A field-robotics group needs a six-legged walking robot that maps cluttered ground such as rubble, cable trenches and plant basements. It walks ahead of people under radio control, surveys its surroundings with a laser scanner and sends back a wide-angle picture. The group builds the robots for its own use, and they get knocked about, so worn parts must be replaceable with hand tools.

The group already owns the payload:
- Line scanner: 60 × 60 × 87 mm, 210 g, 12 V at 0.7 A. It sweeps a 270° fan 40 times a second and has four M3 threads on a 52 mm square in its base.
- Camera: 29 mm square, 200 g with its lens, USB.
- Computer board: 101.6 mm square, 190 g, 12 V, 15 W.

The builder is the group's prototype workshop. It has two technicians and no means of making moulds or press tools.

| Need | Target |
|---|---|
| Number a year | 5 |
| Mass, ready to walk | 5 kg at most |
| Passage it must fit through | 750 mm wide, 450 mm high |
| Clearance under the body | at least 100 mm |
| Foot lift while walking | at least 30 mm |
| Walking speed | at least 5 m/min |
| Running time, walking and scanning | 25 min |
| Scan of everything around it | at least 50 a minute, lines at most 5° apart; a blind zone below is allowed |
| Stop | all drives dead within 0.5 s of lost radio or a hung computer |
| Battery change | in the field, without tools |
| Surroundings | outdoors in dry weather, with dust and drips |

The designer's answer:

**What one leg has to carry**

To keep moving at 5 m/min, the robot walks on three feet while the other three swing. The worst-loaded foot is the middle one, alone on its side. I expect 4.5 kg in all. Half of that is 22 N, so I size the leg's structure for 23 N at the foot.

Two joints a leg would save six servos, but then each foot keeps a fixed distance from its hip. On a straight 90 mm track, a corner foot's distance from its hip axis changes from 129 to 191 mm, so a two-joint leg would scrub 62 mm at every step. I take three joints: swing about the vertical, then lift and knee about parallel level axes.

The lift joint decides the servos. I place the feet 157 mm from the swing axis, which is 95 mm outside the lift axis and 101 mm at the ends of the stride. The middle foot then stands 266 mm from the centreline and the corner feet 181 mm, so the lone foot bears 181/447, or 0.405, of the weight: 18 N. I allow 19 N. The lift torque is 19 × 0.101, less about 0.15 for the leg's own weight, or 1.77 N m. Feet 140 mm outside the lift axis would ask 2.5 N m.

An MX-64AT bus servo stalls at 6 N m. I estimate a third of that as lasting, or 1.85 N m on an 11.1 V pack. The smaller MX-28 would last at only 0.74 N m, so it cannot lift. It does suit the knee, where a corner foot drawn 25 mm inside its knee asks 19 × 0.025 = 0.48 N m. Large servos everywhere would add 12 × 63 g and bring the robot to 5.26 kg, over the limit. So there are six large servos for lift, and twelve small ones for swing and knee.

The lift and knee servos lie tail to tail and form the thigh, 94 mm between axes, joined by two short brackets. The hip link is two sheet forks, back to back and crossed. Only the horn drives a fork; the idler opposite runs free. One arm therefore twists the lift fork's back with the whole stall torque: 6,000/(0.316 × 30 × 2.5²) = 101 MPa in shear, or 175 MPa equivalent. The 5052-H32 sheet yields at 193 MPa. At 2 mm it would see about 270 MPa and yield, so this fork is 2.5 mm. The section through the nuts' holes, where the swing fork's back helps, is still to be worked out. The swing fork, at 2.5 N m, is 2 mm.

The shin is nylon, sintered from powder, because its cheeks, bridge and tapered stem curve in every direction and only 30 are needed a year. It ends in a 9 mm peg for the bought rubber foot. There, 23 N sideways at the sole gives 23 × 21/71.6 = 7 MPa.

**Six hips between two plates**

A foot load of 23 N at 157 mm puts 3.6 N m into the chassis at the hip. A single 2 mm plate has two 7.1 mm strips beside each servo, and would bend at 3,600/9.5 = 380 MPa. Two plates, 30 mm apart face to face, turn the moment into a push and a pull of 113 N, about 6 MPa past the screw holes. The swing servos' own flanges hold the plates apart, with four pillars to help. Both plates are laser cut, and the upper one has two flanges bent up for the camera.

The 30 mm gap also takes the battery. At a mean 100 W, 25 minutes use 42 Wh; a three-cell 5 Ah pack holds 55 Wh and is 26 mm thick. It rides in a printed drawer that pulls out at the rear on one thumb screw. The drawer's guide is PETG, so that its long rails stay flat; the drawer, the housings and the cradle are ASA.

**Seeing all round without turning back**

The scanner's fan stands upright, close to the turret's axis, so half a turn covers everything but the zone below. At 30 rpm that is 60 views a minute, with lines 180/40 = 4.5° apart. Swinging to and fro would need no slip ring, but the drive would reverse about once a second and cross its gear backlash each time. I choose endless turning and pay for it with a 12.5 mm capsule slip ring.

The wires must come up the middle, so the motor stands beside the shaft. A small gearmotor (220 rpm, 0.18 N m at stall) drives a 54-tooth wheel through an 18-tooth pinion. That gives 73 rpm unloaded and 0.54 N m at stall. At 30 rpm about 0.3 N m is there for short spells, and I count on 0.12 N m lasting. Seal and slip-ring drag must be measured against that.

The hollow shaft runs in two sealed 20 × 32 × 7 bearings, preloaded to 50 N by a wave washer. The washer closes from 3 to 1.6 mm, or 36 N/mm, so 0.03 mm on the spacer between the inner rings changes the preload by only 1 N. Shaft, carrier and spacer are turned. A skirt under the scanner's cradle overlaps a raised lip on the turret roof by 1.4 mm, to keep drips and grit out without a rubbing seal.

The scanner gives off 8.4 W inside a plastic cradle. A 2 mm aluminium L behind its base leads the heat to the air under the cradle and to the shaft.

**Leads, assembly and service**

Each leg has one three-wire chain: hub, swing, lift, knee. Its lead arches over the hip with slack for the whole lift. The hub fuses each leg at 3 A and switches the servo rail. A watchdog keeps that rail on only while the computer pulses it.

The lower plate is filled first: swing servos, hub, regulators, battery guide. The computer, its housing, the turret and the camera are built up on the upper plate, which then closes the chassis. The legs follow, then cradle and scanner, and last the battery. A leg comes off by its swing-fork screws, one tie and its lead. Screws into printed parts go in without thread lock, which cracks ASA.

**Against the targets**

- Number a year: met. Five need no moulds or press tools.
- Mass: 4.5 kg expected, to be confirmed on the scales. Servos, battery and payload make up 2.8 kg of it.
- Passage: met. At rest, with its feet further out than in walking, it is about 645 mm wide, and the aerial's tip is at 371 mm.
- Clearance: met, 111 mm under the hips' centre screws and 119 mm under the plate.
- Foot lift: met, 40 mm in mid-swing.
- Speed: the gait gives 90 mm in 0.88 s, or 6.1 m/min; whether the lift servos can keep it up is to be tested.
- Running time: met on paper, with a quarter of the pack in reserve. The 100 W is an estimate to be tested.
- Scanning: 60 views a minute at 30 rpm, to be tested against the turret's real drag. The aerial throws a shadow about 6° wide, outside the blind zone allowed below, so it must be lowered unless the group agrees to the gap. The lens and the legs hide some ground.
- Stop: designed for 0.3 s, to be tested.
- Battery change: met, with one thumb screw and a plug pulled by hand.
- Repair with hand tools: met for legs and servos, which unscrew. The rubber foot is glued, so it changes with its shin, by ten screws.
- Surroundings: not met yet. The turret is shielded, but the servos have no seals, and the hub and regulators lie bare between plates that are open at the edges, so all 18 servos get sealant on their seams and grease behind their horns and round their plugs, and those boards a protective coating, with their sockets masked. A spare servo gets the same. The computer's blower draws its air through the upper plate's open window, which needs a filter. None of this is in the model yet. All this must be tested in dust and drips before release, and until then the robot must stay out of both. Covers would add weight and hold in heat, and the lift servos can spare little of either.

Some weak spots stay open. The lift servos have hardly anything in hand: at the full 5 kg they need 1.86 N m. The lone leg's shin also leans inward by 10 to 12.5°, so until the rubber gives, its foot stands on the outer edge of the sole. That adds about 0.15 N m, so the servo needs 1.8 N m at 4.5 kg and 2.0 N m at 5 kg, against the 1.85 I count on. Before release the feet must therefore walk further in, which saves nearly 0.2 N m for every 10 mm. Each leg bears load for only half of the time, but the servos' heat must be measured. The hips have no bearings beyond the swing servo's horn and idler, which take 3.6/0.041 = 88 N each; I treat them as wear parts, but the maker's load limit must be checked, and beyond it each hip needs its own bearing. There are no brakes, so the robot sinks when its power goes; the group has yet to say whether it may. Only the controller keeps neighbouring legs apart, so the hips still need stops. The scanner's case should settle some 18 to 26 K above the air, by a hand estimate still to be tested.

design.py (build123d, millimetres) builds the pieces and their assembly, and ends with product, the parts list, where each made piece names the folder of its shop programs. Its other words: bodies: what moves as one, the first standing still; joins: how the copies of a body hold; joints: a tree, each at 0 in the pose drawn; couples: gears, screws, belts and cables; cables: drawn only; order: each copy with the way it comes from, and how far; show: about six seconds of the product at work; yearly: how many are made in a year; spec: the ratings, loads, sizes and flows of such a product; drives: what moves each axis; balances: it walks, flies, swims or balances; tolerances: datums, sizes and fits that matter, by piece. Part 1 of 4:

FILE: design.py
"""Six-legged mapping robot: 18 bus servos, a line scanner on an endless turret and a wide-angle camera. Forward is +x."""

import math
from collections import namedtuple

from build123d import *


# Servos. The shaft is z, the horn is up, the tail points to -x.
Servo = namedtuple("Servo", "head tail width depth flange core row holes screw horn circle span hub bolts label")
SMALL = Servo(13.1, 37.5, 35.6, 35.5, 30, 23.6, 30, (2, -14, -30), 2, 22, 16, 41, 8, (34.5, 8.5), (21, 14))  # Dynamixel MX-28
LARGE = Servo(13, 48.1, 40.2, 41, 34, 28, 34.6, (4, -18, -40), 2.5, 28, 22, 47, 10, (45.2, 11), (27, 18))  # Dynamixel MX-64
SERVO_FLANGE, SERVO_SHAFT, HORN_SUNK, HORN_EDGE, COVER_PLAY = 3.5, 6, 0.75, 0.5, 0.6
PLUG_W, PLUG_T, PLUG_H = 10, 6, 11  # Molex 5264, three poles
PLUG_GRIP = 0.04
SIDE_PLUG_X = -22
BACK_PLUG_X, BACK_PLUG_PROUD = (-27, -38), 4
BOLT_HEAD, CASE_SEAM, NUT_NOTCH = 2.2, (0.25, 0.4), (0.8, 2)  # seams and notches: depth and height
CLEAR = {1.6: 1.8, 2: 2.2, 2.5: 2.7, 3: 3.4}  # clearance holes
PITCH = {1.6: 0.35, 2: 0.4, 2.5: 0.45, 3: 0.5}
INSERT_D, INSERT_L, INSERT_HOLE = 4, 5, 7  # heat-set inserts M3
POST_D, SINK_D = 4.2, 6.8  # clinch standoff and nut; countersink for ISO 10642 M3
PIN_D, PIN_L, PIN_APART = 1.5, 8, 16  # spring pins that locate two channels back to back

# Legs
SWING_REACH, LIFT_REACH = 27, 35  # from the axis to the back of each fork
HIP, THIGH = SWING_REACH + LIFT_REACH, 94
FORK_PLAY = 0.2  # of each fork, bracket and shin over its servo; the screws take it up
FORK_T, LIFT_FORK_T, SWING_FORK_W, LIFT_FORK_W, FORK_TIP = 2, 2.5, 24, 30, 3.5  # one arm of the lift fork bears the servo's whole stall torque
FORK_BOLTS, WEB_HOLE = (14, 20), 8
FORK_SLOTS, FORK_SLOT = (16.6, 23), (3.8, 15)
TIE_X, TIE_APART, TIE_SLOT, TIE_W, TIE_T = 17.2, 6.4, (3.2, 2), 2.5, 1
TAIL_T, TAIL_BOLTS, EAR_R = 1.5, (20, 14), 3.2
TAIL_GAP = (THIGH - LARGE.tail - SMALL.tail) / 2
CHEEK_R, CHEEK_T, CHEEK_SEAT, SHIN_EDGE = 12, 5, 2, 2
STEM_X, SHIN_L, BRIDGE_TOP = 36, 128, -15
SHIN_GAP = SMALL.span + FORK_PLAY
SHIN_W = SHIN_GAP + 2 * CHEEK_T
SHIN_ROWS = [(-21, 15, SHIN_W, SHIN_EDGE), (-33, 14.5, 47, 2.2), (-44, 13.5, 40, 2.4), (-56, 15, 33, 2.6), (-67, 18.5, 29, 2.8),
             (-82, 17.5, 24.5, 3), (-98, 15, 18.5, 3.4), (-114, 12, 13, 4), (-SHIN_L, 10.5, 10.5, 4.6)]  # height, depth, width, corner
SHIN_BACK, SHIN_THROAT = [(20, 9.5), (36.5, -1.5)], [(15, -10.5), (25, -13)]
WINDOW_TOP, WINDOW_BOTTOM = (20.5, -28), (6.5, -63)
FRONT_SLOT, SIDE_SLOT = (-85, 29, 6.5), (-92, 27, 4)  # middle, length, width
PEG_D, PEG_L = 9, 14
FOOT_L, FOOT_TOP, FOOT_D, FOOT_ROUND = 21, 14, 21, 2.5
FOOT_SOLE = FOOT_D / 2 - FOOT_ROUND / math.tan(math.atan2(FOOT_L, (FOOT_D - FOOT_TOP) / 2) / 2)  # radius of the flat

# Chassis. Heights count from the middle between the plates.
RIDE = 136
PLATE_T, DECK = 2, SMALL.flange / 2 + 2
CORNER_X, CORNER_Y, CORNER_ANGLE, MIDDLE_Y = 118, 70, 45, 109
PLATE_L, PLATE_W, ARM_L, ARM_W, ARM_TIP = 224, 144, 55, 38.4, 7
SPACERS = [(x, side * y) for x, y in ((52, 62), (-84, 36)) for side in (1, -1)]
BATTERY, BATTERY_X, BATTERY_Y, PAD_T, PAD_GAP = (145, 49, 26), -35.5, 3.5, 4, 3  # the foam pad is squeezed into the gap
DRAWER_W, DRAWER_FLOOR, DRAWER_SIDE, DRAWER_ENDS, DRAWER_PLAY = 53, 1.2, 1.6, (3, 2), 0.3  # it pulls out at the rear
DRAWER_REAR, DRAWER_FRONT = BATTERY_X - BATTERY[0] / 2 - DRAWER_ENDS[0], BATTERY_X + BATTERY[0] / 2 + PAD_GAP + DRAWER_ENDS[1]
LATCH_AT, PULL_X, PULL_HOLE, PULL_T, LEAD_NOTCH_Y = (-115.5, 12), -133, 18, 4, -10  # thumb screw, finger ring and way for the leads
RAIL, GUIDE_STOP, GUIDE_SCREWS = (2, 9), 3, [(-62, 35), (30, 35), (-92, -28), (30, -28)]
BOARD_T = 1.6
HUB, HUB_X, HUB_HOLES, HUB_POST = (66, 62), 79, (58, 54), 10
USB_SOCKET, USB_LUGS, USB_Y = (16, 12, 11), (10.3, 12), 15
LEG_PORTS, BATTERY_PADS, PAD_PITCH = (-18, -5, 8), -29.5, 7.2  # on the hub: rear, middle and front leg
SIDE_PORT_Y, UPRIGHT_PORT_Y = 18, 18.5  # their pins; the front legs' ports stand upright under the camera, clear of the swing servos
VH_PLUG, VH_PITCH, VH_POST, VH_WAFER, VH_OFFSET = (11.8, 6.8, 13.3), 3.96, (1.14, 7.7), 3.2, 1.4  # JST VH, three poles; the posts stand off centre, toward the latch
VH_SIDE_MOUTH = (5.7, 4.9)  # of the side-entry header: before its pins, and over the board
COMPUTER_PORT, SCANNER_PORT, TURRET_PORT, PORT_TOP = (7.2, 4.4), (2, -9.5), (10.4, -2.5), 10  # JST XH, one for each lead
SWITCH_PORT, SWITCH_PORT_TOP = (-7, -9.5), 13  # JST VH
XT60, XT60_FLANGE, XT60_SCREWS = (12, 8, 15.7), (3, 27), 20.5  # XT60E1-M
XT60_AT, HOLDER_T = (-118, -30), 3  # behind the rear edge, for the fingers
HOLDER_SCREW, HOLDER_BOSS, HOLDER_WEB = (-106.5, -28), (8.4, 6.8), 1.3  # a screw through each plate takes the plug's push
REGULATOR, REGULATOR_AT, REGULATOR_HOLES = (43, 21), (-28, 46), 36
REGULATOR_PORTS, XH_PLUG = 22, (6, 8, 4.2)  # JST XH, in and out, facing the flank
COMPUTER, COMPUTER_X, COMPUTER_HOLES, LOW_POST, HIGH_POST = 101.6, -15.5, (95, 90.4), 6, 14  # NUC board, its cooler underneath
COMPUTER_Z = DECK - PLATE_T + HIGH_POST
COOLER_Y, COOLER_W, COOLER_H, JACK_AT, ETHERNET_Y, REAR_USB_Y = 5, 50, 10, (34, 36), 8.5, -8
USB_A, USB_STACK, USB_LEVELS = (12, 4.5, 9), (17, 14.5, 15.6), (3.3, 11.8)  # shell of a type A plug; a double socket and its two mouths over the board
MICRO_B, CAMERA_PORT_Z = (12.2, 1.8, 5), -8  # shell of a USB 3 Micro-B plug
HEADER_PLUG, HEADERS = (9, 7, 3.2), [((-40, -41), 180), ((-20, -COMPUTER / 2), -90)]  # the board's USB headers for the turret (two ports) and the hub: mouth and heading
DECK_WINDOW, DECK_SLOT = (70, 72), (-10, 59, 32, 12)  # for air
COMPUTER_FEED, TURRET_FEED = (-78.8, 45.5), (-39, -56.5)
Grommet = namedtuple("Grommet", "hole bore panel slit")
WIDE_GROMMET, SLIT_GROMMET = Grommet(16, 12, PLATE_T, 0), Grommet(10, 7, PLATE_T, 0.3)  # the plugs pass the wide one's bore, and the slit one's bare hole
SCREW_WAY, KEY_WAY = 6.5, 4  # access holes

# Lower housing
WALL = 3
HOUSE_REAR, HOUSE_FRONT, HOUSE_W, ROOF = -72, 42, 114, 53
POD_W, POD_FRONT, POD_SHOULDER = 140, 35, 39
HOUSE_SCREWS = [(x, side * 61) for x in (-63, 14) for side in (1, -1)]
PORT_WINDOW, REAR_WINDOW = (36, 22, 37), (34, 16, 38.5)  # width, height, middle
VENTS, VENT, VENT_Z, DUCT_L = 6, (7, 8.5), 23.5, 2.2  # the cooler blows straight out through a collar
RED_GROMMET, RED_GROMMET_AT, LEAD_HOLE = Grommet(8, 5, WALL, 0.3), (-35, 24), (-36, 45)
RED_NOTCH = 4.5  # from the grommet's hole to the rim: the housing comes down over the hub's lead
GROMMET_AT, GROMMET_HOLE = (-41, 38), 14  # the turret cable's inner plugs pass the hole, and a split grommet closes round it
ROOF_WINDOWS = [((-17, 0), (76, 52)), ((-10.5, -25), (49, 31))]  # under the turret's motor and slip ring, and under its coupling: middle and size
SWITCH_AT, SWITCH_BOX, SWITCH_LEAD_Z = (-88, -24), (26, 15, 21), 37  # behind the turret, clear of its plug and of the cradle's sweep
ANTENNA_AT, ANTENNA_X, ANTENNA_TIP = (24, 43), -95, 235

# Camera
CAMERA, CAMERA_FRONT, CAMERA_Z, LENS_FRONT = 29, 89, 52, 145
CAMERA_SCREWS = [(-5, 10), (-5, -10), (-24, 10), (-24, -10)]
STAND_W, STAND_H, STAND_SCREWS = 47, 10, (65, 86)
NOSE_X, NOSE_BEND, NOSE_RELIEF = 58, STAND_W / 2 + 2 * PLATE_T, 3
CAMERA_PLATE, CAMERA_PLATE_X = (40, 46), 79
STAND_TOP = CAMERA_Z - CAMERA / 2 - PLATE_T
CAMERA_PLATE_SCREWS = [(x, side * 19) for x in (73, 94) for side in (1, -1)]

# Turret. Its parts count from the turret's axis.
TURRET_X, TURRET_R, TURRET_TAIL, TURRET_TOP, TURRET_LEAN, TURRET_WALL = 10, 44, 74, 87, 8, 2.5
TURRET_FLOOR, TURRET_EDGE = ROOF + PLATE_T, 2
TURRET_SCREWS = [(x, side * y) for x, y in ((-66, 35), (20, 34)) for side in (1, -1)]
SOCKET_X, SOCKET_Y, SOCKET_Z, SOCKET_D, SOCKET_FLATS, PLUG_DROOP = -50, -40.5, 68.5, 15, 13.5, 10  # LEMO 2B
SOCKET_L, SOCKET_RIM, SOCKET_NUT, PANEL_T, PANEL_W = 26.7, 20, 3.5, 4, 22  # EEG.2B
BEARING_D, BEARING_OD, BEARING_B, BEARING_RING = 20, 32, 7, 23.8  # 6804
SEAT_D, JOURNAL_D = BEARING_OD + 0.01, BEARING_D + 0.01  # H7 and k6: the turning rings are tight, the standing ones slide
CARRIER_D, CARRIER_LIP, CARRIER_CIRCLE, LIP_T = 45, 29, 38.5, 1.4
WAVE_OD, WAVE_ID, WAVE_T, WAVE_H = 31.6, 26.4, 0.4, 1.6  # 3 high when free; it preloads both bearings with 50 N
SPACER_OD, SPACER_BORE, SPACER_H = 23.6, BEARING_D + 0.1, WAVE_H + LIP_T  # between the inner rings: it stops the press and sets the preload
BEARING_LOW = TURRET_FLOOR + 4
BEARING_HIGH = BEARING_LOW + BEARING_B + SPACER_H
CARRIER_H = BEARING_HIGH + BEARING_B - TURRET_FLOOR
CLIP_T, CLIP_GROOVE, CLIP_SLOT, CLIP_LUG, CLIP_B = 1.2, 19, 1.3, 4, 2.6  # DIN 471 20 x 1.2
MODULE, WHEEL_TEETH, PINION_TEETH, BACKLASH = 1, 54, 18, 0.15
WHEEL_Z, WHEEL_B, PINION_B, PINION_HUB, PINION_HUB_L = 77, 5, 6, 10, 5
ENCODER_D, ENCODER_T, READER_R, READER_ANGLE, READER_HOLES, READER_POST = 68, 1, 32.5, 120, 18, 25  # ring on the wheel, read from below
SHAFT_END, CRADLE_Z = TURRET_FLOOR + 1.2, 92
SHAFT_PILOT, SHAFT_BORE, SHAFT_BORE_L, FLANGE_D, FLANGE_CIRCLE, SPIGOT_D, SPIGOT_H = 23, 14, 21, 44, 35, 20, 4.5
ROOF_HOLE, ROOF_LIP, SKIRT_D, SKIRT, SKIRT_PEG = FLANGE_D + 2, (2, 2.2), 58, (2.8, 2.2), (2.2, 1.6)  # a skirt turns round a raised lip, and keeps water and grit out: width and height
GUARD_X, GUARD_Y, GUARD = -48, 2, (1.6, 21, 14)  # a wall under the roof keeps the socket's loop off the pinion
DOWEL_D, DOWEL_SEAT, DOWEL_L, DOWEL_ANGLE = 3, 2.98, 16, 22.5
SLIP_D, SLIP_L, SLIP_FLANGE, SLIP_FLANGE_T, SLIP_CIRCLE, SLIP_ROTOR = 12.5, 20, 25, 2.5, 19, 6
SLEEVE_D, SLEEVE_L = 13, 6  # a slit soft sleeve goes in after the plugs have passed; it turns the slip ring's rotor, lets it find its own axis and closes the shaft's bore
MOTOR_X = -MODULE * (WHEEL_TEETH + PINION_TEETH) / 2
MOTOR_W, MOTOR_H, MOTOR_GEARS, MOTOR_CAN, MOTOR_BACK = 12, 10, 9, 15, 32  # N20
MOTOR_SHAFT, MOTOR_FLAT, MOTOR_SHAFT_L, MOTOR_BOSS, MOTOR_SCREWS = 3, 2.5, 10, 4, 9
MOTOR_POSTS, MOTOR_PLATE, PILOT_RING = 30, (12, 38, 1.5), 4  # the plate's ring slips over the carrier and sets the gears' distance
MOTOR_FACE = ROOF + HIGH_POST
DRIVER, DRIVER_AT, DRIVER_HOLES, DRIVER_Z = (22, 52), (-56.5, 3), [(-7, -22), (7, 22)], ROOF + LOW_POST  # under the socket
DRIVER_INLET, DRIVER_OUTLET, DRIVER_READER, DRIVER_PORT_TOP = (-5, -14.5), (0, 14.5), (-3.9, 22), 8  # JST PH
RING_LEAD_HOLE, RING_PLUG, RING_PLUG_AT = (-24, -25), (9.5, 8, 4.5), (-5, -31)  # the slip ring is plugged under the base
COUPLING_WALL, COUPLING_L = 1, 12  # a wire-to-wire socket, round its plug

# Cradle and scanner
CRADLE_L, CRADLE_W, CRADLE_H, CRADLE_EDGE, HEEL_R, THROAT_R = 120, 67, 72, 3.5, 10, 4
RAIL_H, BOX_H, BOX_FACE, COVER_T, COVER_INSET, BOX_WALL = 15, 67, -34.5, 3, 4.5, 7
GUSSET, GUSSET_WINDOW = (18, 54), [(31, RAIL_H), (44, RAIL_H), (44, 36)]
SCANNER, SCANNER_Z, SCANNER_SEAT, SCANNER_HOLES = 60, 41, 55, 52  # Hokuyo UTM-30LX
SCREW_SEAT = (7.3, 1.4)  # the scanner's screws lie sunk in the end wall
SPREADER_T, SPREADER_BEND, SPREADER_TAIL = 2, 8, -46  # it leads the scanner's heat to the air under the cradle and to the shaft
SCANNER_BASE, SCANNER_WINDOW, SCANNER_CAP = 38, 29, 20
CRADLE_FLOOR, CHANNEL, COLLAR_D, GUTTER_D = 5, (14, 9), 17, 29
DRAIN_D, DRAINS = 3, (-50, 41.5)  # of the box and of the channel, both outside the turret's round roof
SCANNER_PLUG, SCANNER_PLUG_Z, IMU_PLUG = (7, 8, 4.5), 36, (7, 7, 3.2)  # the plug passes the channel, its socket the shaft too
CLIP_ARM, CLIP_BARB, CLIP_LEDGE = (1.2, 8), 0.5, (0.8, 1.6)  # they hold that socket in the box
IMU, IMU_Z, IMU_HOLES = (38, 24, 11), 38, 30

# Stance: side, hip position, the swing servo's heading, swing, the stem's lean from upright, height of the lead's arch
Leg = namedtuple("Leg", "side x y heading swing lean arch")
LEGS = {
    "left front": Leg(1, CORNER_X, CORNER_Y, CORNER_ANGLE, -24, 26, 41),
    "left middle": Leg(1, 0, MIDDLE_Y, 90, -14, 4, 34),
    "left rear": Leg(1, -CORNER_X, CORNER_Y, 180 - CORNER_ANGLE, -46, 0, 34),
    "right front": Leg(-1, CORNER_X, -CORNER_Y, -CORNER_ANGLE, -37, 0, 27),
    "right middle": Leg(-1, 0, -MIDDLE_Y, -90, 1, 7, 27),
    "right rear": Leg(-1, -CORNER_X, -CORNER_Y, CORNER_ANGLE - 180, -38, 24, 27),
}
LEAD_LOOP = 66  # height and bow of a lead's arch together: slack for the whole lift
TURRET_ANGLE = 78
SWING_RANGE, LIFT_RANGE, KNEE_RANGE = 60, 90, 70  # the controller's limits; it also keeps neighbouring legs apart

UP = (Align.CENTER, Align.CENTER, Align.MIN)
DOWN = (Align.CENTER, Align.CENTER, Align.MAX)
FROM_X = (Align.MIN, Align.CENTER)


def grid(length, width):
    return [(x * length / 2, y * width / 2) for x in (1, -1) for y in (1, -1)]


def ring(diameter, angles):
    return [(diameter / 2 * math.cos(math.radians(a)), diameter / 2 * math.sin(math.radians(a))) for a in angles]


def mirrored(half):
    return [*half, *[(-u, v) for u, v in reversed(half)]]


def flange_holes(servo, along=None):
    return [(x, side * servo.row / 2) for x in along or servo.holes for side in (1, -1)]


QUARTERS, DIAGONALS, THIRDS, FORK_ANGLES = (0, 90, 180, 270), (45, 135, 225, 315), (0, 120, 240), (-90, 0, 90)
HUB_POSTS = [(HUB_X + x, y) for x, y in grid(*HUB_HOLES)]
COMPUTER_POSTS = [(COMPUTER_X + x, y) for x, y in grid(*COMPUTER_HOLES)]
REGULATOR_POSTS = [(REGULATOR_AT[0] + x, y) for x, y in grid(REGULATOR_HOLES, 2 * REGULATOR_AT[1])]
MOTOR_PLATE_POSTS = [(MOTOR_X, end * MOTOR_POSTS / 2) for end in (1, -1)]
DRIVER_POSTS = [(DRIVER_AT[0] + x, DRIVER_AT[1] + y) for x, y in DRIVER_HOLES]
READER = Rot(0, 0, READER_ANGLE) * Pos(READER_R, 0, 0)
READER_POSTS = [tuple((READER * Pos(0, end * READER_HOLES / 2)).position)[:2] for end in (1, -1)]
TURRET_POSTS = MOTOR_PLATE_POSTS + DRIVER_POSTS + READER_POSTS
FLOOR, CEILING = PLATE_T - DECK, DECK - PLATE_T
RING_TIE_AT, RING_TIE_APART = (RING_PLUG_AT[0] + COUPLING_L / 2, RING_PLUG_AT[1]), RING_PLUG[0] + 2 * COUPLING_WALL + TIE_T
SKIRT_PEGS = ring(SKIRT_D - SKIRT[0], THIRDS)
COVER_SCREWS = [(y, z + BOX_H / 2) for y, z in grid(CRADLE_W - 2 * COVER_INSET, BOX_H - 2 * COVER_INSET)]
HIPS = [Location((leg.x, leg.y, 0), (0, 0, leg.heading)) for leg in LEGS.values()]


# Legs
def fork_arm(servo, width, length):
    """One arm of a fork from the joint's axis to the start of its bend; it covers half of the horn."""
    with BuildSketch() as arm:
        with Locations((-FORK_TIP, 0)):
            Rectangle(length + FORK_TIP, width, align=FROM_X)
        SlotCenterPoint((-FORK_TIP, 0), (0, 0), servo.hub + 0.6, mode=Mode.SUBTRACT)
        fillet(arm.vertices().group_by(Axis.X)[0], FORK_TIP - 0.5)
        with Locations(*ring(servo.circle, (*FORK_ANGLES, -45, 45))):
            Circle(CLEAR[servo.screw] / 2, mode=Mode.SUBTRACT)
    return arm.sketch


def swing_arm():
    with BuildSketch() as arm:
        add(fork_arm(SMALL, SWING_FORK_W, SWING_REACH - 2 * FORK_T))
        with Locations((TIE_X, TIE_APART / 2), (TIE_X, -TIE_APART / 2)):
            RectangleRounded(*TIE_SLOT, 0.3, mode=Mode.SUBTRACT)  # for the cable tie
    return arm.sketch


def lift_arm():
    with BuildSketch() as arm:
        add(fork_arm(LARGE, LIFT_FORK_W, LIFT_REACH - 2 * LIFT_FORK_T))
        with Locations(*[(x, 0) for x in FORK_SLOTS]):
            RectangleRounded(*FORK_SLOT, 1, mode=Mode.SUBTRACT)
    return arm.sketch


def tail_arm(servo):
    """Two ears that lie on the servo's flange, either side of its raised cover. The tail points to +x here."""
    hole, bend = -servo.holes[-1], servo.tail + TAIL_GAP - 2 * TAIL_T
    with BuildSketch() as arm:
        with Locations((hole - EAR_R, 0)):
            Rectangle(bend - hole + EAR_R, servo.row + 2 * EAR_R, align=FROM_X)
        Rectangle(2 * bend, servo.core + COVER_PLAY, mode=Mode.SUBTRACT)
        fillet(arm.vertices().group_by(Axis.X)[0], 2.5)
        with Locations((hole, servo.row / 2), (hole, -servo.row / 2)):
            Circle(CLEAR[servo.screw] / 2, mode=Mode.SUBTRACT)
    return arm.sketch


Channel = namedtuple("Channel", "arm reach span width thickness bolts bolt_hole pins notch")
PINS_ACROSS, PINS_ALONG = ring(PIN_APART, (0, 180)), ring(PIN_APART, (90, 270))
SWING_FORK = Channel(swing_arm, SWING_REACH, SMALL.span + FORK_PLAY, SWING_FORK_W, FORK_T, FORK_BOLTS, CLEAR[2.5], PINS_ACROSS, 0)
LIFT_FORK = Channel(lift_arm, LIFT_REACH, LARGE.span + FORK_PLAY, LIFT_FORK_W, LIFT_FORK_T, FORK_BOLTS[::-1], POST_D, PINS_ALONG, 0)
LARGE_TAIL = Channel(lambda: tail_arm(LARGE), LARGE.tail + TAIL_GAP, LARGE.flange + FORK_PLAY, LARGE.row + 2 * EAR_R, TAIL_T, TAIL_BOLTS, CLEAR[2.5], PINS_ACROSS, LARGE.core + COVER_PLAY)
SMALL_TAIL = Channel(lambda: tail_arm(SMALL), SMALL.tail + TAIL_GAP, SMALL.flange + FORK_PLAY, SMALL.row + 2 * EAR_R, TAIL_T, TAIL_BOLTS, POST_D, PINS_ACROSS, SMALL.core + COVER_PLAY)


def channel_holes(c):
    """What is cut out of a channel's back: the holes of bolts and pins, a way for leads, and the notches that run through the bends between two ears."""
    with BuildSketch(mode=Mode.PRIVATE) as holes:
        Circle(WEB_HOLE / 2)
        with Locations(*grid(*c.bolts)):
            Circle(c.bolt_hole / 2)
        with Locations(*c.pins):
            Circle(PIN_D / 2)
        if c.notch:
            with PolarLocations(c.span / 2 - 1.5 * c.thickness, 2, start_angle=90):
                RectangleRounded(6 * c.thickness, c.notch, c.thickness / 2, align=FROM_X)
    return holes.sketch


def channel(c):
    """A U of sheet, bent at a radius of one thickness, with its back at x = reach."""
    t = c.thickness
    with BuildPart() as part:
        with BuildSketch(Plane.XZ.offset(-c.width / 2)):
            with Locations((c.reach - 5 * t, 0)):
                RectangleRounded(10 * t, c.span + 2 * t, 2 * t)
                RectangleRounded(8 * t, c.span, t, mode=Mode.SUBTRACT)
            with Locations((c.reach - 2 * t, 0)):
                Rectangle(2 * t, 2 * c.span, align=FROM_X, mode=Mode.INTERSECT)
        extrude(amount=c.width)
        with BuildSketch(Plane.XY.offset(c.span / 2), Plane.XY.offset(-c.span / 2 - t)):
            add(c.arm())
        extrude(amount=t)
        with BuildSketch(Plane.YZ.offset(c.reach)):
            add(channel_holes(c))
        extrude(amount=-2 * t, mode=Mode.SUBTRACT)
    return part.part


def make_swing_fork():
    return channel(SWING_FORK)


def make_lift_fork():
    return channel(LIFT_FORK)


def make_large_tail_bracket():
    return channel(LARGE_TAIL)


def make_small_tail_bracket():
    return channel(SMALL_TAIL)


def make_shin():
    """The knee's axis is y; the stem hangs down."""
    knuckle, depth = SHIN_ROWS[0][:2]
    back, throat = (STEM_X + depth / 2, knuckle), (STEM_X - depth / 2, knuckle)
    with BuildPart() as shin:
        with BuildSketch(Plane.XZ.offset(-SHIN_W / 2)):
            with BuildLine():
                Spline((0, CHEEK_R), *SHIN_BACK, back, tangents=[(1, 0), (0, -1)])
                Line(back, throat)
                Spline((0, -CHEEK_R), *SHIN_THROAT, throat, tangents=[(1, 0), (0, -1)])
                ThreePointArc((0, CHEEK_R), (-CHEEK_R, 0), (0, -CHEEK_R))
            make_face()
        extrude(amount=SHIN_W)
        fillet([e for f in shin.faces().filter_by(Plane.XZ) for e in f.edges() if e.center().Z > knuckle + 0.1], SHIN_EDGE)
        for rows in (SHIN_ROWS[:5], SHIN_ROWS[4:]):  # the arms and the stem meet in a crease
            for z, deep, wide, corner in rows:
                with BuildSketch(Plane.XY.offset(z)):
                    with Locations((STEM_X, 0)):
                        RectangleRounded(deep, wide, corner)
            loft()
        with BuildSketch(Plane.YZ.offset(-2 * CHEEK_R)):  # room for the servo, between the cheeks
            with Locations((0, BRIDGE_TOP)):
                RectangleRounded(SHIN_GAP, 60, 2.5, align=(Align.CENTER, Align.MIN))
        extrude(amount=80, mode=Mode.SUBTRACT)
        fillet(shin.edges(Select.LAST).filter_by(lambda e: not (e.geom_type == GeomType.LINE and abs(e.tangent_at(0).X) > 0.99)), 1.5)
        with BuildSketch(Plane.YZ) as window:
            Polygon(*mirrored([WINDOW_BOTTOM, WINDOW_TOP]), align=None)
            fillet(window.vertices(), 4.5)
        extrude(amount=60, mode=Mode.SUBTRACT)
        fillet(shin.edges(Select.LAST).filter_by(GeomType.LINE, reverse=True), 1.5)
        with BuildSketch(Plane.YZ):
            with Locations((0, FRONT_SLOT[0])):
                SlotOverall(*FRONT_SLOT[1:], rotation=90)
        extrude(amount=60, mode=Mode.SUBTRACT)
        with BuildSketch(Plane.XZ.offset(-SHIN_W / 2)):
            with Locations((STEM_X, SIDE_SLOT[0])):
                SlotOverall(*SIDE_SLOT[1:], rotation=90)
        extrude(amount=SHIN_W, mode=Mode.SUBTRACT)
        with Locations((STEM_X, 0, -SHIN_L)):
            Cylinder(PEG_D / 2, PEG_L, align=DOWN)
        chamfer(shin.edges().group_by(Axis.Z)[0], 1)
        for cheek in (Plane.XZ.offset(SHIN_W / 2), Plane.XZ.reverse().offset(SHIN_W / 2)):
            with Locations(cheek):
                Hole(SMALL.hub / 2 + 0.15, CHEEK_T)
                with Locations(*ring(SMALL.circle, QUARTERS)):
                    CounterBoreHole(CLEAR[2] / 2 + 0.05, 2.1, CHEEK_T - CHEEK_SEAT, CHEEK_T)
            with Locations(Plane((STEM_X, cheek.origin.Y, knuckle + 2), z_dir=cheek.z_dir)):
                Hole(1, 4)  # pin hole at the bridge
    return shin.part


def make_foot():
    """Rubber ferrule; its mouth is at z = 0."""
    with BuildPart() as foot:
        with BuildSketch(Plane.XZ) as half:
            Polygon((PEG_D / 2, 0), (PEG_D / 2, -PEG_L), (0, -PEG_L), (0, -FOOT_L), (FOOT_D / 2, -FOOT_L), (FOOT_TOP / 2, 0), align=None)
            fillet(half.vertices().sort_by(Axis.X)[-1], FOOT_ROUND)
        revolve(axis=Axis.Z)
    return foot.part


def plug_body(grip=0):
    with BuildPart(mode=Mode.PRIVATE) as plug:
        Box(PLUG_W + grip, PLUG_T, PLUG_H)
        chamfer(plug.edges().filter_by(Axis.Z).group_by(Axis.Y)[0], 1)  # key
    return plug.part


def make_servo_plug():
    with BuildPart() as plug:
        add(plug_body(PLUG_GRIP))
        with Locations((0, 0, PLUG_H / 2)):
            with GridLocations(2.5, 0, 3, 1):
                Hole(0.9, 3)
    return plug.part


SIDE_PLUGS = {side: Pos(SIDE_PLUG_X, side * (SMALL.row / 2 - 1.5), 0) * Rot(0, 180, 90 - 90 * side) for side in (1, -1)}
BACK_PLUGS = [Pos(x, 0, PLUG_H / 2 - LARGE.depth / 2 - BACK_PLUG_PROUD) * Rot(180, 0, 90) for x in BACK_PLUG_X]


def servo_case(servo, sockets):
    def outline(width, corner):
        with BuildSketch(mode=Mode.PRIVATE) as shape:
            with Locations((-servo.tail, 0)):
                Rectangle(servo.tail + servo.head, width, align=FROM_X)
            chamfer(shape.vertices().group_by(Axis.X)[-1], corner + 2)
            chamfer(shape.vertices().group_by(Axis.X)[0], corner)
        return shape.sketch

    with BuildPart() as case:
        with BuildSketch(Plane.XY.offset(servo.flange / 2 - SERVO_FLANGE), Plane.XY.offset(-servo.flange / 2)):
            add(outline(servo.width, 4))
            with Locations(*flange_holes(servo)):
                Circle(servo.screw / 2, mode=Mode.SUBTRACT)
        extrude(amount=SERVO_FLANGE)
        extrude(outline(servo.row - 4, 1.5), servo.flange / 2 - 1, both=True)
        with BuildSketch(Plane.XY.offset(servo.flange / 4), Plane.XY.offset(-servo.flange / 4 - CASE_SEAM[1])):  # where the covers meet the middle of the case
            Rectangle(4 * servo.tail, servo.width)
            add(offset(outline(servo.row - 4, 1.5), -CASE_SEAM[0], kind=Kind.INTERSECTION, mode=Mode.PRIVATE), mode=Mode.SUBTRACT)
        extrude(amount=CASE_SEAM[1], mode=Mode.SUBTRACT)
        with Locations(*[(x, side * servo.width / 2, z * (servo.flange / 2 - SERVO_FLANGE)) for x in servo.holes for side in (1, -1) for z in (1, -1)]):
            Box(2 * servo.screw, 2 * NUT_NOTCH[0], 2 * NUT_NOTCH[1], mode=Mode.SUBTRACT)  # mouths of the nuts' pockets
        with BuildSketch(Plane.XY.offset(servo.flange / 2 - 1), Plane.XY.offset(-servo.depth / 2)):
            add(outline(servo.core, 1))
        extrude(amount=(servo.depth - servo.flange) / 2 + 1)
        for face in (Plane.XY.offset(servo.depth / 2), Plane.XY.reverse().offset(servo.depth / 2)):
            with Locations(face):
                CounterBoreHole(SERVO_SHAFT / 2 + 0.03, servo.horn / 2 + 0.3, HORN_SUNK + 0.1)
        with Locations(*[(-servo.bolts[0], side * servo.bolts[1], servo.depth / 2) for side in (1, -1)]):
            CounterBoreHole(1.25, 2.3, BOLT_HEAD, BOLT_HEAD + 20)
        with Locations((-servo.label[0], 0, servo.depth / 2)):
            Box(6, servo.label[1], 0.6, mode=Mode.SUBTRACT)  # recess of the type plate
        with Locations(*sockets):
            add(plug_body(), mode=Mode.SUBTRACT)
        if servo is SMALL:
            with Locations(*[(SIDE_PLUG_X, side * servo.width / 2, -servo.flange / 2) for side in (1, -1)]):
                Box(6, servo.width - servo.row + 4, 2 * SERVO_FLANGE, mode=Mode.SUBTRACT)  # notches for the leads
    return case.part


def servo_output(servo):
    """Shaft, horn and idler."""
    under = servo.depth / 2 - HORN_SUNK
    with BuildPart() as output:
        with BuildSketch(Plane.XY.offset(under)):
            Circle(servo.horn / 2)
            with PolarLocations(servo.circle / 2, 8):
                Circle(servo.screw / 2, mode=Mode.SUBTRACT)
        extrude(amount=servo.span / 2 - under)
        chamfer(output.faces().sort_by(Axis.Z)[-1].outer_wire().edges(), HORN_EDGE)  # it leads the fork on
        Cylinder(SERVO_SHAFT / 2, under, align=UP)
        with Locations((0, 0, servo.span / 2)):
            if servo is SMALL:
                Hole(1.25, 8)
            else:
                Cylinder(servo.hub / 2, 2.5, align=UP)
        if servo is LARGE:  # the centre screw, sunk in the hub
            with BuildSketch(Plane.XY.offset(servo.span / 2 + 2.5)):
                Circle(3.2)
                Circle(2.75, mode=Mode.SUBTRACT)
                RegularPolygon(1.25, 6, major_radius=False)
            extrude(amount=-1.8, mode=Mode.SUBTRACT)
        mirror(about=Plane.XY)
    return output.part


def make_small_servo():
    return servo_case(SMALL, SIDE_PLUGS.values())


def make_large_servo():
    return servo_case(LARGE, BACK_PLUGS)


def make_small_output():
    return servo_output(SMALL)


def make_large_output():
    return servo_output(LARGE)


def tie_loop(width, height, panel):
    """It runs through two slots of a panel, whose face is z = 0, and over what lies there."""
    with BuildPart() as tie:
        with BuildSketch(Plane.YZ):
            with Locations((0, (height - panel) / 2)):
                RectangleRounded(width + 2 * TIE_T, height + panel + 2 * TIE_T, TIE_T + 0.2)
                RectangleRounded(width, height + panel, 0.2, mode=Mode.SUBTRACT)
        extrude(amount=TIE_W / 2, both=True)
        with Locations((0, (width + TIE_T) / 2 + 1.8, 3.2)):
            Box(4.7, 3.6, 4.6)
    return tie.part


def make_cable_tie():
    return tie_loop(TIE_APART - TIE_T, 4.5, FORK_T)


def make_coupling_tie():
    return tie_loop(RING_TIE_APART - TIE_T, RING_PLUG[2] + 2 * COUPLING_WALL, PLATE_T)


# Chassis
def servo_seat():
    """The plate's arm under a swing servo, about the swing axis."""
    with BuildSketch(mode=Mode.PRIVATE) as seat:
        with Locations((ARM_TIP, 0)):
            Rectangle(ARM_L, ARM_W, align=(Align.MAX, Align.CENTER))
        fillet(seat.vertices().group_by(Axis.X)[-1], 3)
    return seat.sketch


def chassis_outline():
    seat = servo_seat()
    with BuildSketch(mode=Mode.PRIVATE) as plate:
        Rectangle(PLATE_L, PLATE_W)
        with Locations(*HIPS):
            add(seat)
        fillet([v for v in plate.vertices() if abs(abs(v.X) - PLATE_L / 2) < 0.01 or abs(abs(v.Y) - PLATE_W / 2) < 0.01], 10)
        with Locations(*HIPS):
            with Locations((-SMALL.tail - COVER_PLAY / 2, 0)):
                RectangleRounded(60, SMALL.core + COVER_PLAY, 1, align=FROM_X, mode=Mode.SUBTRACT)  # the servo's cover stands through
            with Locations(*flange_holes(SMALL)):
                Circle(CLEAR[2] / 2, mode=Mode.SUBTRACT)
        with Locations(*SPACERS, HOLDER_SCREW):
            Circle(CLEAR[3] / 2, mode=Mode.SUBTRACT)
    return plate.sketch


def make_lower_plate():
    with BuildPart() as plate:
        with BuildSketch():
            add(chassis_outline())
            with Locations(*HUB_POSTS, *REGULATOR_POSTS):
                Circle(POST_D / 2, mode=Mode.SUBTRACT)
            with Locations(*GUIDE_SCREWS):
                Circle(CLEAR[3] / 2, mode=Mode.SUBTRACT)
            with Locations(*HOUSE_SCREWS):
                Circle(SCREW_WAY / 2, mode=Mode.SUBTRACT)  # the lower housing's screws come out through the belly
        extrude(amount=PLATE_T)
    return plate.part


def upper_deck():
    """What stays flat of the upper plate."""
    outline = chassis_outline()
    with BuildSketch(mode=Mode.PRIVATE) as deck:
        add(outline)
        with Locations(LATCH_AT):
            SlotCenterPoint((10, 0), (0, 0), 12)  # tongue for the drawer's thumb screw
        with Locations(*COMPUTER_POSTS):
            Circle(POST_D / 2, mode=Mode.SUBTRACT)
        with Locations(*HOUSE_SCREWS, LATCH_AT):
            Circle(CLEAR[3] / 2, mode=Mode.SUBTRACT)
        with Locations((NOSE_X, 0)):
            Rectangle(PLATE_L, 2 * NOSE_BEND, align=FROM_X, mode=Mode.SUBTRACT)
            RectangleRounded(NOSE_RELIEF, 2 * NOSE_BEND + 2 * NOSE_RELIEF, 1, align=(Align.MAX, Align.CENTER), mode=Mode.SUBTRACT)
        with Locations((COMPUTER_X, 0)):
            RectangleRounded(*DECK_WINDOW, 10, mode=Mode.SUBTRACT)
        with Locations((DECK_SLOT[0], DECK_SLOT[1]), (DECK_SLOT[0], -DECK_SLOT[1])):
            SlotOverall(*DECK_SLOT[2:], mode=Mode.SUBTRACT)
        for feed, grommet in ((COMPUTER_FEED, SLIT_GROMMET), (TURRET_FEED, WIDE_GROMMET)):
            with Locations(feed):
                Circle(grommet.hole / 2, mode=Mode.SUBTRACT)
        with Locations(*[post for post in HUB_POSTS if post[0] < HUB_X]):
            Circle(KEY_WAY / 2, mode=Mode.SUBTRACT)  # a key reaches the hub's rear screws; the front ones lie open
    return deck.sketch


def nose_flange():
    """One of the two flanges that carry the camera, from the end of its bend up."""
    high = STAND_TOP - DECK - PLATE_T
    with BuildSketch(mode=Mode.PRIVATE) as flange:
        with Locations((NOSE_X, 0)):
            Rectangle(PLATE_L / 2 - NOSE_X, high, align=(Align.MIN, Align.MIN))
        fillet(flange.vertices().group_by(Axis.Y)[-1], 3)
        with Locations(*[(x, high - STAND_H / 2) for x in STAND_SCREWS]):
            Circle(CLEAR[3] / 2, mode=Mode.SUBTRACT)
    return flange.sketch


def make_upper_plate():
    deck, flange, t = upper_deck(), nose_flange(), PLATE_T
    with BuildPart() as plate:
        extrude(deck, t)
        with BuildSketch(Plane.YZ.offset(NOSE_X)):  # the two bends
            with Locations((NOSE_BEND, 2 * t), (-NOSE_BEND, 2 * t)):
                Circle(2 * t)
                Circle(t, mode=Mode.SUBTRACT)
            Rectangle(2 * NOSE_BEND, 2 * t, align=(Align.CENTER, Align.MIN), mode=Mode.INTERSECT)
        extrude(amount=PLATE_L / 2 - NOSE_X)
        with BuildSketch(*[Plane((0, y, 2 * t), x_dir=(1, 0, 0), z_dir=(0, -1, 0)) for y in (STAND_W / 2 + t, -STAND_W / 2)]):
            add(flange)
        extrude(amount=t)
    return plate.part


def board(size, holes):
    with BuildPart() as card:
        with BuildSketch():
            RectangleRounded(*size, 2)
            with Locations(*holes):
                Circle(1.6, mode=Mode.SUBTRACT)
        extrude(amount=BOARD_T)
    return card.part


def make_hub_board():
    with BuildPart() as hub:
        add(board(HUB, grid(*HUB_HOLES)))
        with Locations((BATTERY_PADS, 0)):
            with GridLocations(0, PAD_PITCH, 1, 2):
                Hole(1.4)  # the battery's leads
        with Locations((HUB[0] / 2 - USB_LUGS[0], USB_Y)):
            with GridLocations(0, USB_LUGS[1], 1, 2):
                Hole(1.15)
        with Locations(*[(x, side * y) for x, y in zip(LEG_PORTS, (SIDE_PORT_Y, SIDE_PORT_Y, UPRIGHT_PORT_Y)) for side in (1, -1)]):
            with GridLocations(VH_PITCH, 0, 3, 1):
                Hole(0.85)  # the posts of the legs' sockets
    return hub.part


def make_turret_board():
    return board(DRIVER, DRIVER_HOLES)


REGULATOR_MOUTHS = [Plane((end * REGULATOR_PORTS / 2, -REGULATOR[1] / 2, BOARD_T + 3), x_dir=(1, 0, 0), z_dir=(0, -1, 0)).location for end in (1, -1)]
PLUG_SUNK = 5  # how far a small plug enters its socket


def make_regulator():
    with BuildPart() as module:
        add(board(REGULATOR, [(REGULATOR_HOLES / 2, 0), (-REGULATOR_HOLES / 2, 0)]))
        with Locations((0, 0, BOARD_T)):
            Box(12, 12, 6, align=UP)  # coil
            with Locations((-10, 5), (10, 5)):
                Cylinder(3.15, 7.7, align=UP)
        with Locations(*REGULATOR_MOUTHS):
            Box(7.5, 6, 7, align=DOWN)
            Box(XH_PLUG[0], XH_PLUG[2], PLUG_SUNK, align=DOWN, mode=Mode.SUBTRACT)
    return module.part


def crimp_plug(width, length, thickness):
    """It enters along -z; its socket's mouth is at z = 0."""
    with BuildPart() as plug:
        with Locations((0, 0, -PLUG_SUNK)):
            Box(width + PLUG_GRIP, thickness, length, align=UP)
        chamfer(plug.edges().filter_by(Axis.Z).group_by(Axis.Y)[0], 0.6)  # key
    return plug.part


def make_regulator_plug():
    return crimp_plug(*XH_PLUG)


def make_computer_plug():
    return crimp_plug(*HEADER_PLUG)


def make_scanner_plug():
    return crimp_plug(*SCANNER_PLUG)


def make_inertial_unit_plug():
    return crimp_plug(*IMU_PLUG)


def make_slip_ring_plug():
    return crimp_plug(*RING_PLUG)


def crimp_socket(width, _, thickness):
    """The other half, on a lead of its own; its mouth is at z = 0."""
    with BuildPart() as socket:
        Box(width + 2 * COUPLING_WALL, thickness + 2 * COUPLING_WALL, COUPLING_L, align=DOWN)
        chamfer(socket.edges().filter_by(Axis.Z), 0.4)
        Box(width, thickness, PLUG_SUNK, align=DOWN, mode=Mode.SUBTRACT)
    return socket.part


def make_head_socket():
    return crimp_socket(*SCANNER_PLUG)


def make_slip_ring_socket():
    return crimp_socket(*RING_PLUG)


def leg_header(wafer):
    """The plug seats on z = 0; the wall for its latch stands at +y."""
    with BuildPart(mode=Mode.PRIVATE) as header:
        with Locations((0, -VH_OFFSET)):
            Box(*VH_PLUG[:2], wafer, align=DOWN)
        with Locations((0, VH_PLUG[1] / 2 - VH_OFFSET, -wafer)):
            Box(2 * VH_PITCH, 1.7, wafer + 6.2, align=(Align.CENTER, Align.MIN, Align.MIN))
        with GridLocations(VH_PITCH, 0, 3, 1):
            Box(VH_POST[0], VH_POST[0], VH_POST[1], align=UP)
    return header.part


def make_upright_leg_socket():
    with BuildPart() as socket:
        add(leg_header(VH_WAFER))
    return socket.part


def make_side_leg_socket():
    """Its posts bend down into the board behind the wafer."""
    (reach, high), post = VH_SIDE_MOUTH, VH_POST[0]
    with BuildPart() as socket:
        add(leg_header(2.4))
        with GridLocations(VH_PITCH, 0, 3, 1):
            Box(post, post, reach, align=DOWN)
            with Locations((0, post / 2, -reach)):
                Box(post, high + post / 2, post, align=(Align.CENTER, Align.MAX, Align.CENTER))
    return socket.part


def make_leg_plug():
    width, thickness, length = VH_PLUG
    with BuildPart() as plug:
        with Locations((0, -VH_OFFSET)):
            Box(width, thickness - 0.1, length, align=UP)
        with BuildSketch(Plane.YZ):  # the latch, with its thumb pad
            Polygon((1.9, 7), (3.9, 7), (3.9, 3), (5.2, 3), (5.7, length), (4.5, length), (4.5, 9), (1.9, 9), align=None)
        extrude(amount=2.5, both=True)
        with GridLocations(VH_PITCH, 0, 3, 1):
            Box(VH_POST[0] - PLUG_GRIP, VH_POST[0] - PLUG_GRIP, VH_POST[1] + 0.5, align=UP, mode=Mode.SUBTRACT)
    return plug.part


def mouth(x, y, z, heading):
    """A socket's mouth: z points out of it, and y is up."""
    return Pos(x, y, z) * Rot(0, 0, heading) * Plane.YZ.location


USB_MOUTHS = [mouth(end * COMPUTER / 2, y, BOARD_T + z, 90 - 90 * end) for end, y in ((-1, REAR_USB_Y), (1, 0)) for z in USB_LEVELS]
HEADER_MOUTHS = [mouth(x - COMPUTER_X, y, BOARD_T + 2.1, heading) for (x, y), heading in HEADERS]
JACK_MOUTH, BARREL = mouth(-COMPUTER / 2, JACK_AT[0], JACK_AT[1] - COMPUTER_Z, 180), (5.5, 9.5)  # barrel plug 5.5 x 2.5


def make_computer():
    edge = COMPUTER / 2
    with BuildPart() as computer:
        add(board((COMPUTER, COMPUTER), grid(*COMPUTER_HOLES)))
        with Locations((0, COOLER_Y)):
            Box(60, 60, COOLER_H, align=DOWN)  # blower
            with Locations((-edge, 0)):
                Box(edge, COOLER_W, COOLER_H, align=(Align.MIN, Align.CENTER, Align.MAX))  # fins
            with Locations((-edge, 0, -COOLER_H / 2)):
                with GridLocations(0, 4, 1, 12):
                    Box(30, 3, COOLER_H - 2, mode=Mode.SUBTRACT)
            with Locations((0, 0, -COOLER_H)):
                Cylinder(20, 6, align=UP, mode=Mode.SUBTRACT)  # its inlet, over the deck's window
                Cylinder(9, 6, align=UP)
        with Locations((0, 0, BOARD_T)):
            with Locations((USB_STACK[0] / 2 - edge, REAR_USB_Y), (edge - USB_STACK[0] / 2, 0)):
                Box(*USB_STACK, align=UP)
            with Locations((10.5 - edge, ETHERNET_Y)):
                Box(21, 16, 13.5, align=UP)
            with Locations((7 - edge, JACK_AT[0])):
                Box(14, 9, 11, align=UP)
            with Locations((12, 27)):
                Box(68, 30, 4, align=UP)  # memory
            with Locations((14, -25)):
                Box(42, 22, 3, align=UP)  # disk
            with Locations((12, -1)):
                Box(30, 22, 3, align=UP)  # radio card
        with Locations(*USB_MOUTHS):
            Box(*USB_A, align=DOWN, mode=Mode.SUBTRACT)
        with Locations(mouth(-edge, ETHERNET_Y, BOARD_T + 7, 180)):
            Box(11.9, 8, 14, align=DOWN, mode=Mode.SUBTRACT)  # RJ45
        with Locations(JACK_MOUTH):
            Cylinder(BARREL[0] / 2, BARREL[1], align=DOWN, mode=Mode.SUBTRACT)
        with Locations(*HEADER_MOUTHS):
            Box(HEADER_PLUG[0] + 2, 4.2, 6, align=DOWN)
            Box(HEADER_PLUG[0], HEADER_PLUG[2], PLUG_SUNK, align=DOWN, mode=Mode.SUBTRACT)
    return computer.part


SUPPLY_KNEE, SUPPLY_ARM = 13, 15


def make_supply_plug():
    """Angled barrel plug; it enters along -z, and the leads leave along -x."""
    with BuildPart() as plug:
        Cylinder(5, SUPPLY_KNEE + 5, align=UP)
        fillet(plug.edges().group_by(Axis.Z)[-1], 2)
        Cylinder((BARREL[0] + PLUG_GRIP) / 2, BARREL[1], align=DOWN)
        with Locations(Plane((0, 0, SUPPLY_KNEE), z_dir=(-1, 0, 0))):
            Cone(4, 2.8, SUPPLY_ARM, align=UP)
    return plug.part


RIBBON_GRIP = (16, 12, 5)  # the body of a ribbon's plug; the ribbon leaves downward


def ribbon_plug(shell, neck):
    with BuildPart() as plug:
        with Locations((0, -RIBBON_GRIP[1] / 4, neck)):
            Box(*RIBBON_GRIP, align=UP)
        fillet(plug.edges().filter_by(Axis.Z), 1.5)
        with Locations((0, 0, neck)):
            Box(shell[0] + PLUG_GRIP, shell[1], shell[2] + neck, align=DOWN)
    return plug.part


def make_camera_lead_plug():
    return ribbon_plug(USB_A, 3)


def make_camera_plug():
    return ribbon_plug(MICRO_B, 0.5)

def make_battery():
    with BuildPart() as battery:
        Box(*BATTERY, align=UP)
        fillet(battery.edges(), 3)
    return battery.part


def make_battery_pad():
    with BuildPart() as pad:
        with BuildSketch():
            RectangleRounded(BATTERY[1] - 6, BATTERY[2] - 6, 2)
        extrude(amount=PAD_T)
    return pad.part


DRAWER_H = CEILING - FLOOR - 0.2


def make_battery_drawer():
    """It slides on z = 0. The pad presses the pack against the rear wall."""
    rear, front, side = DRAWER_REAR, DRAWER_FRONT, 12
    with BuildPart() as drawer:
        with BuildSketch(Plane.XZ.offset(-BATTERY_Y - DRAWER_W / 2)):
            Polygon((rear, 0), (front, 0), (front, DRAWER_H - 2), (front - 6, DRAWER_H - 2), (front - 30, side), (rear + 30, side), (rear + 6, DRAWER_H), (rear, DRAWER_H), align=None)
        extrude(amount=DRAWER_W)
        chamfer(drawer.edges().filter_by(Axis.Z).group_by(Axis.X)[-1], 1)  # lead-in
        with Locations((rear + DRAWER_ENDS[0], BATTERY_Y, DRAWER_FLOOR)):
            Box(BATTERY[0] + PAD_GAP, DRAWER_W - 2 * DRAWER_SIDE, DRAWER_H, align=(Align.MIN, Align.CENTER, Align.MIN), mode=Mode.SUBTRACT)
        with BuildSketch(Plane.YZ.offset(rear)):
            with Locations((LEAD_NOTCH_Y, DRAWER_H)):
                SlotOverall(48, 8, rotation=90)
        extrude(amount=DRAWER_ENDS[0], mode=Mode.SUBTRACT)
        with BuildSketch():  # finger ring
            with Locations((PULL_X, LATCH_AT[1])):
                Circle(PULL_HOLE / 2 + 3.5)
                Rectangle(rear - PULL_X, PULL_HOLE + 7, align=FROM_X)
                Circle(PULL_HOLE / 2, mode=Mode.SUBTRACT)
        extrude(amount=PULL_T)
        with BuildSketch():  # boss for the thumb screw
            with Locations(LATCH_AT):
                Circle(4.5)
                Rectangle(rear - LATCH_AT[0], 9, align=FROM_X)
        extrude(amount=DRAWER_H)
        with Locations((*LATCH_AT, DRAWER_H)):
            Hole(INSERT_D / 2, INSERT_HOLE)
    return drawer.part


def make_battery_guide():
    """Two rails and the stop for the drawer, and the holder of the socket. It stands on z = 0."""
    lane, start, (x, y) = DRAWER_W + 2 * DRAWER_PLAY, -100, XT60_AT
    right, high = BATTERY_Y - lane / 2, CEILING - FLOOR
    with BuildPart() as guide:
        with BuildSketch():
            with Locations((start, BATTERY_Y)):
                Rectangle(DRAWER_FRONT + GUIDE_STOP - start, lane + 2 * RAIL[0], align=FROM_X)
            with Locations(*GUIDE_SCREWS):
                RectangleRounded(8, 8, 2)
            with Locations((start, BATTERY_Y)):
                Rectangle(DRAWER_FRONT - start, lane, align=FROM_X, mode=Mode.SUBTRACT)
        extrude(amount=RAIL[1])
        with BuildSketch(Plane.XZ.offset(-right)):  # the right rail rises to the holder
            Polygon((x - HOLDER_T, 0), (start + 12, 0), (start + 12, RAIL[1]), (start - 2, high), (x - HOLDER_T, high), align=None)
        extrude(amount=RAIL[0])
        with BuildSketch(Plane.XY, Plane.XY.offset(high - HOLDER_WEB)):  # a web along each plate, from the holder to its screw
            Polygon((x, right), (x, 2 * y - right), (x + 4, 2 * y - right), (HOLDER_SCREW[0], HOLDER_SCREW[1] - HOLDER_BOSS[0] / 2), (HOLDER_SCREW[0], right), align=None)
        extrude(amount=HOLDER_WEB)
        with Locations((*HOLDER_SCREW, 0), (*HOLDER_SCREW, high - HOLDER_BOSS[1])):
            Cylinder(HOLDER_BOSS[0] / 2, HOLDER_BOSS[1], align=UP)
            Cylinder(INSERT_D / 2, HOLDER_BOSS[1], align=UP, mode=Mode.SUBTRACT)
        with BuildSketch(Plane.YZ.offset(x)):
            with Locations((y, 0)):
                Rectangle(2 * (right - y), high, align=(Align.CENTER, Align.MIN))
            with Locations((y, -FLOOR)):
                Rectangle(XT60[1] + 0.4, XT60[2] + 0.4, mode=Mode.SUBTRACT)
                SlotCenterToCenter(XT60_SCREWS, CLEAR[2.5], rotation=90, mode=Mode.SUBTRACT)
        extrude(amount=-HOLDER_T)
        chamfer(guide.edges().filter_by(Axis.Z).filter_by(lambda e: e.center().X < start + 0.1 and abs(abs(e.center().Y - BATTERY_Y) - lane / 2) < 0.01), 1)  # lead-in
        with Locations(*GUIDE_SCREWS):
            Cylinder(INSERT_D / 2, INSERT_HOLE, align=UP, mode=Mode.SUBTRACT)
    return guide.part


XT60_NOSE = 7.5


def xt60_nose(grip=0):
    with BuildSketch(Plane.YZ.offset(-HOLDER_T), mode=Mode.PRIVATE) as nose:
        Rectangle(XT60[1] - 2 + grip, XT60[2] - 2.5)
        chamfer(nose.vertices().group_by(Axis.Y)[-1], 2)  # key
    return nose.sketch


def make_battery_socket():
    """On the hub's lead. The flange seats at x = 0, and the mouth faces -x."""
    with BuildPart() as socket:
        with BuildSketch(Plane.YZ):
            RectangleRounded(XT60[1], XT60_FLANGE[1], 3)
            with GridLocations(0, XT60_SCREWS, 1, 2):
                Circle(1.25, mode=Mode.SUBTRACT)  # nuts M2.5, moulded in
        extrude(amount=XT60_FLANGE[0])
        with Locations((-HOLDER_T, 0)):
            Box(*XT60, align=(Align.MIN, Align.CENTER, Align.CENTER))
        extrude(xt60_nose(), XT60_NOSE + 0.5, mode=Mode.SUBTRACT)
    return socket.part


def make_battery_plug():
    with BuildPart() as plug:
        with Locations((-HOLDER_T, 0)):
            Box(XT60[1], XT60[1], XT60[2] - 0.6, align=(Align.MAX, Align.CENTER, Align.CENTER))
        extrude(xt60_nose(PLUG_GRIP), XT60_NOSE)
    return plug.part


def make_usb_socket():
    with BuildPart() as socket:
        Box(*USB_SOCKET, align=(Align.MAX, Align.CENTER, Align.MIN))
        with Locations((0, 0, USB_SOCKET[2] / 2)):
            Box(18, 8, 7, mode=Mode.SUBTRACT)
    return socket.part


def make_hub_plug():
    """USB-B, angled; it enters along -x."""
    with BuildPart() as plug:
        with Locations((7, 0, 0)):
            Box(12, 12, 11)
        fillet(plug.edges(), 2)
        with Locations((-4, 0, 0)):
            Box(10, 8 + PLUG_GRIP, 7)
        with Locations(Plane.XZ.offset(5).shift_origin((8, -5, 0))):
            Cone(4.5, 3, 8, align=UP)
    return plug.part


# Lower housing
def house_body(inset):
    """The housing's outside, or with an inset its room."""
    slope = inset * (math.sqrt(2) - 1)
    with BuildPart(mode=Mode.PRIVATE) as body:
        with BuildSketch(Plane.YZ.offset(HOUSE_REAR + inset)):
            Polygon(*mirrored([(POD_W / 2 - inset, DECK), (POD_W / 2 - inset, POD_SHOULDER - slope), (HOUSE_W / 2 - slope, ROOF - inset)]), align=None)
        extrude(amount=HOUSE_FRONT - HOUSE_REAR - 2 * inset)
        nose = POD_FRONT - (POD_W - HOUSE_W) / 2
        half = [(HOUSE_REAR - 1, POD_W / 2 + 1), (nose - 1 - inset - slope, POD_W / 2 + 1), (POD_FRONT - slope, HOUSE_W / 2 - inset), (HOUSE_FRONT - inset - 2 + slope, HOUSE_W / 2 - inset), (HOUSE_FRONT + 1 - inset, HOUSE_W / 2 - 3 - inset + slope)]
        with BuildSketch(Plane.XY.offset(DECK)):
            Polygon(*[(x, -y) for x, y in half], *half[::-1], align=None)
        extrude(amount=ROOF, mode=Mode.INTERSECT)
    return body.part


REAR_WALL, FRONT_WALL = Plane.YZ.offset(HOUSE_REAR), Plane.YZ.offset(HOUSE_FRONT - WALL)


def make_lower_housing():
    with BuildPart() as housing:
        add(house_body(0))
        add(house_body(WALL), mode=Mode.SUBTRACT)
        with BuildSketch(Plane.XY.offset(DECK)):  # screw bosses, up to the sloping wall
            with Locations(*[(x, y + math.copysign(1.5, y)) for x, y in HOUSE_SCREWS]):
                RectangleRounded(10, 12, 3)
        extrude(amount=ROOF - DECK)
        add(house_body(0), mode=Mode.INTERSECT)
        with Locations(*[(x, y, DECK) for x, y in HOUSE_SCREWS]):
            Cylinder(INSERT_D / 2, INSERT_HOLE, align=UP, mode=Mode.SUBTRACT)
        length, width, height = SWITCH_BOX
        with BuildSketch(Plane.XY.offset(ROOF)):  # the main switch's box, open below
            with Locations((HOUSE_REAR, SWITCH_AT[1])):
                RectangleRounded(2 * length, width, 4)
                Rectangle(length, width, align=FROM_X, mode=Mode.SUBTRACT)
        extrude(amount=-height)
        with Locations((HOUSE_REAR, SWITCH_AT[1], ROOF - WALL)):
            Box(length - WALL, width - 2 * WALL, height, align=(Align.MAX, Align.CENTER, Align.MAX), mode=Mode.SUBTRACT)
        with BuildSketch(REAR_WALL.offset(WALL)):  # collar up to the cooler's fins
            with Locations((COOLER_Y, DECK)):
                Rectangle(COOLER_W + 4, COMPUTER_Z + 1 - DECK, align=(Align.CENTER, Align.MIN))
                Rectangle(COOLER_W, COMPUTER_Z - 1 - DECK, align=(Align.CENTER, Align.MIN), mode=Mode.SUBTRACT)
        extrude(amount=DUCT_L)
        with BuildSketch(Plane.XY.offset(ROOF)):
            with Locations((TURRET_X, 0)):
                for middle, size in ROOF_WINDOWS:
                    with Locations(middle):
                        RectangleRounded(*size, 6)
                with Locations(*TURRET_SCREWS):
                    Circle(CLEAR[3] / 2)
            with Locations(SWITCH_AT):
                Circle(3.1)
        extrude(amount=-WALL, mode=Mode.SUBTRACT)
        with BuildSketch(FRONT_WALL):
            with Locations((0, PORT_WINDOW[2])):
                RectangleRounded(*PORT_WINDOW[:2], 6)
            with Locations(RED_GROMMET_AT):
                Circle(RED_GROMMET.hole / 2)
                Rectangle(RED_NOTCH, RED_GROMMET_AT[1] - DECK, align=(Align.CENTER, Align.MAX))
            with Locations(LEAD_HOLE):
                Circle(3)
        extrude(amount=WALL, mode=Mode.SUBTRACT)
        with BuildSketch(REAR_WALL):
            with Locations(ANTENNA_AT):
                Circle(3.25)  # RP-SMA bulkhead
            with Locations(GROMMET_AT):
                Circle(GROMMET_HOLE / 2)
            with Locations(JACK_AT):
                Circle(5.75)
            with Locations((SWITCH_AT[1], SWITCH_LEAD_Z)):
                Circle(3)
            with Locations(((ETHERNET_Y + REAR_USB_Y) / 2, REAR_WINDOW[2])):
                RectangleRounded(*REAR_WINDOW[:2], 1.5)
            with Locations((COOLER_Y, VENT_Z)):
                with GridLocations((COOLER_W - VENT[0]) / (VENTS - 1), 0, VENTS, 1):
                    RectangleRounded(*VENT, 1)
        extrude(amount=WALL, mode=Mode.SUBTRACT)
    return housing.part


def make_grommet():
    """Split along one side, to close round the finished cable."""
    hole = GROMMET_HOLE / 2
    with BuildPart() as grommet:
        Cylinder(hole + 1.5, 2, align=UP)
        fillet(grommet.edges(), 0.8)
        Cylinder(hole, WALL, align=DOWN)
        with Locations((0, 0, -WALL)):
            Cone(hole - 0.5, hole + 0.8, 2, align=DOWN)  # barb
        Cylinder(3.1, 20, mode=Mode.SUBTRACT)
        Box(0.3, GROMMET_HOLE, 20, align=(Align.CENTER, Align.MAX, Align.CENTER), mode=Mode.SUBTRACT)
    return grommet.part


def ring_grommet(g):
    """The panel lies between z = 0 and its thickness."""
    with BuildPart() as grommet:
        with Locations((0, 0, -1.5), (0, 0, g.panel)):
            Cylinder(g.hole / 2 + 1.5, 1.5, align=UP)
        fillet(grommet.edges(), 0.5)
        Cylinder(g.hole / 2, g.panel, align=UP)
        Hole(g.bore / 2)
        if g.slit:
            Box(g.slit, g.hole, 20, align=(Align.CENTER, Align.MAX, Align.CENTER), mode=Mode.SUBTRACT)
    return grommet.part


def make_plate_grommet():
    return ring_grommet(WIDE_GROMMET)


def make_supply_grommet():
    return ring_grommet(SLIT_GROMMET)


def make_wall_grommet():
    return ring_grommet(RED_GROMMET)


def make_switch():
    """Miniature toggle switch; the case seats behind the panel at z = 0."""
    with BuildPart() as switch:
        Box(13.2, 7.9, 9.7, align=DOWN)
        with Locations((-4.7, 0, -9.7), (0, 0, -9.7)):
            Box(0.8, 2, 4.2, align=DOWN)
        Cylinder(3, 9, align=UP)
        with Locations(Location((0, 0, 7), (0, 9, 0))):
            Cone(1, 1.4, 9, align=UP)
    return switch.part


def make_antenna_socket():
    with BuildPart() as socket:
        with BuildSketch():
            RegularPolygon(4, 6, major_radius=False)
        extrude(amount=-2)
        Cylinder(1.5, 7, align=DOWN)
        Cylinder(3.175, 11, align=UP)  # RP-SMA, 1/4-36
    return socket.part
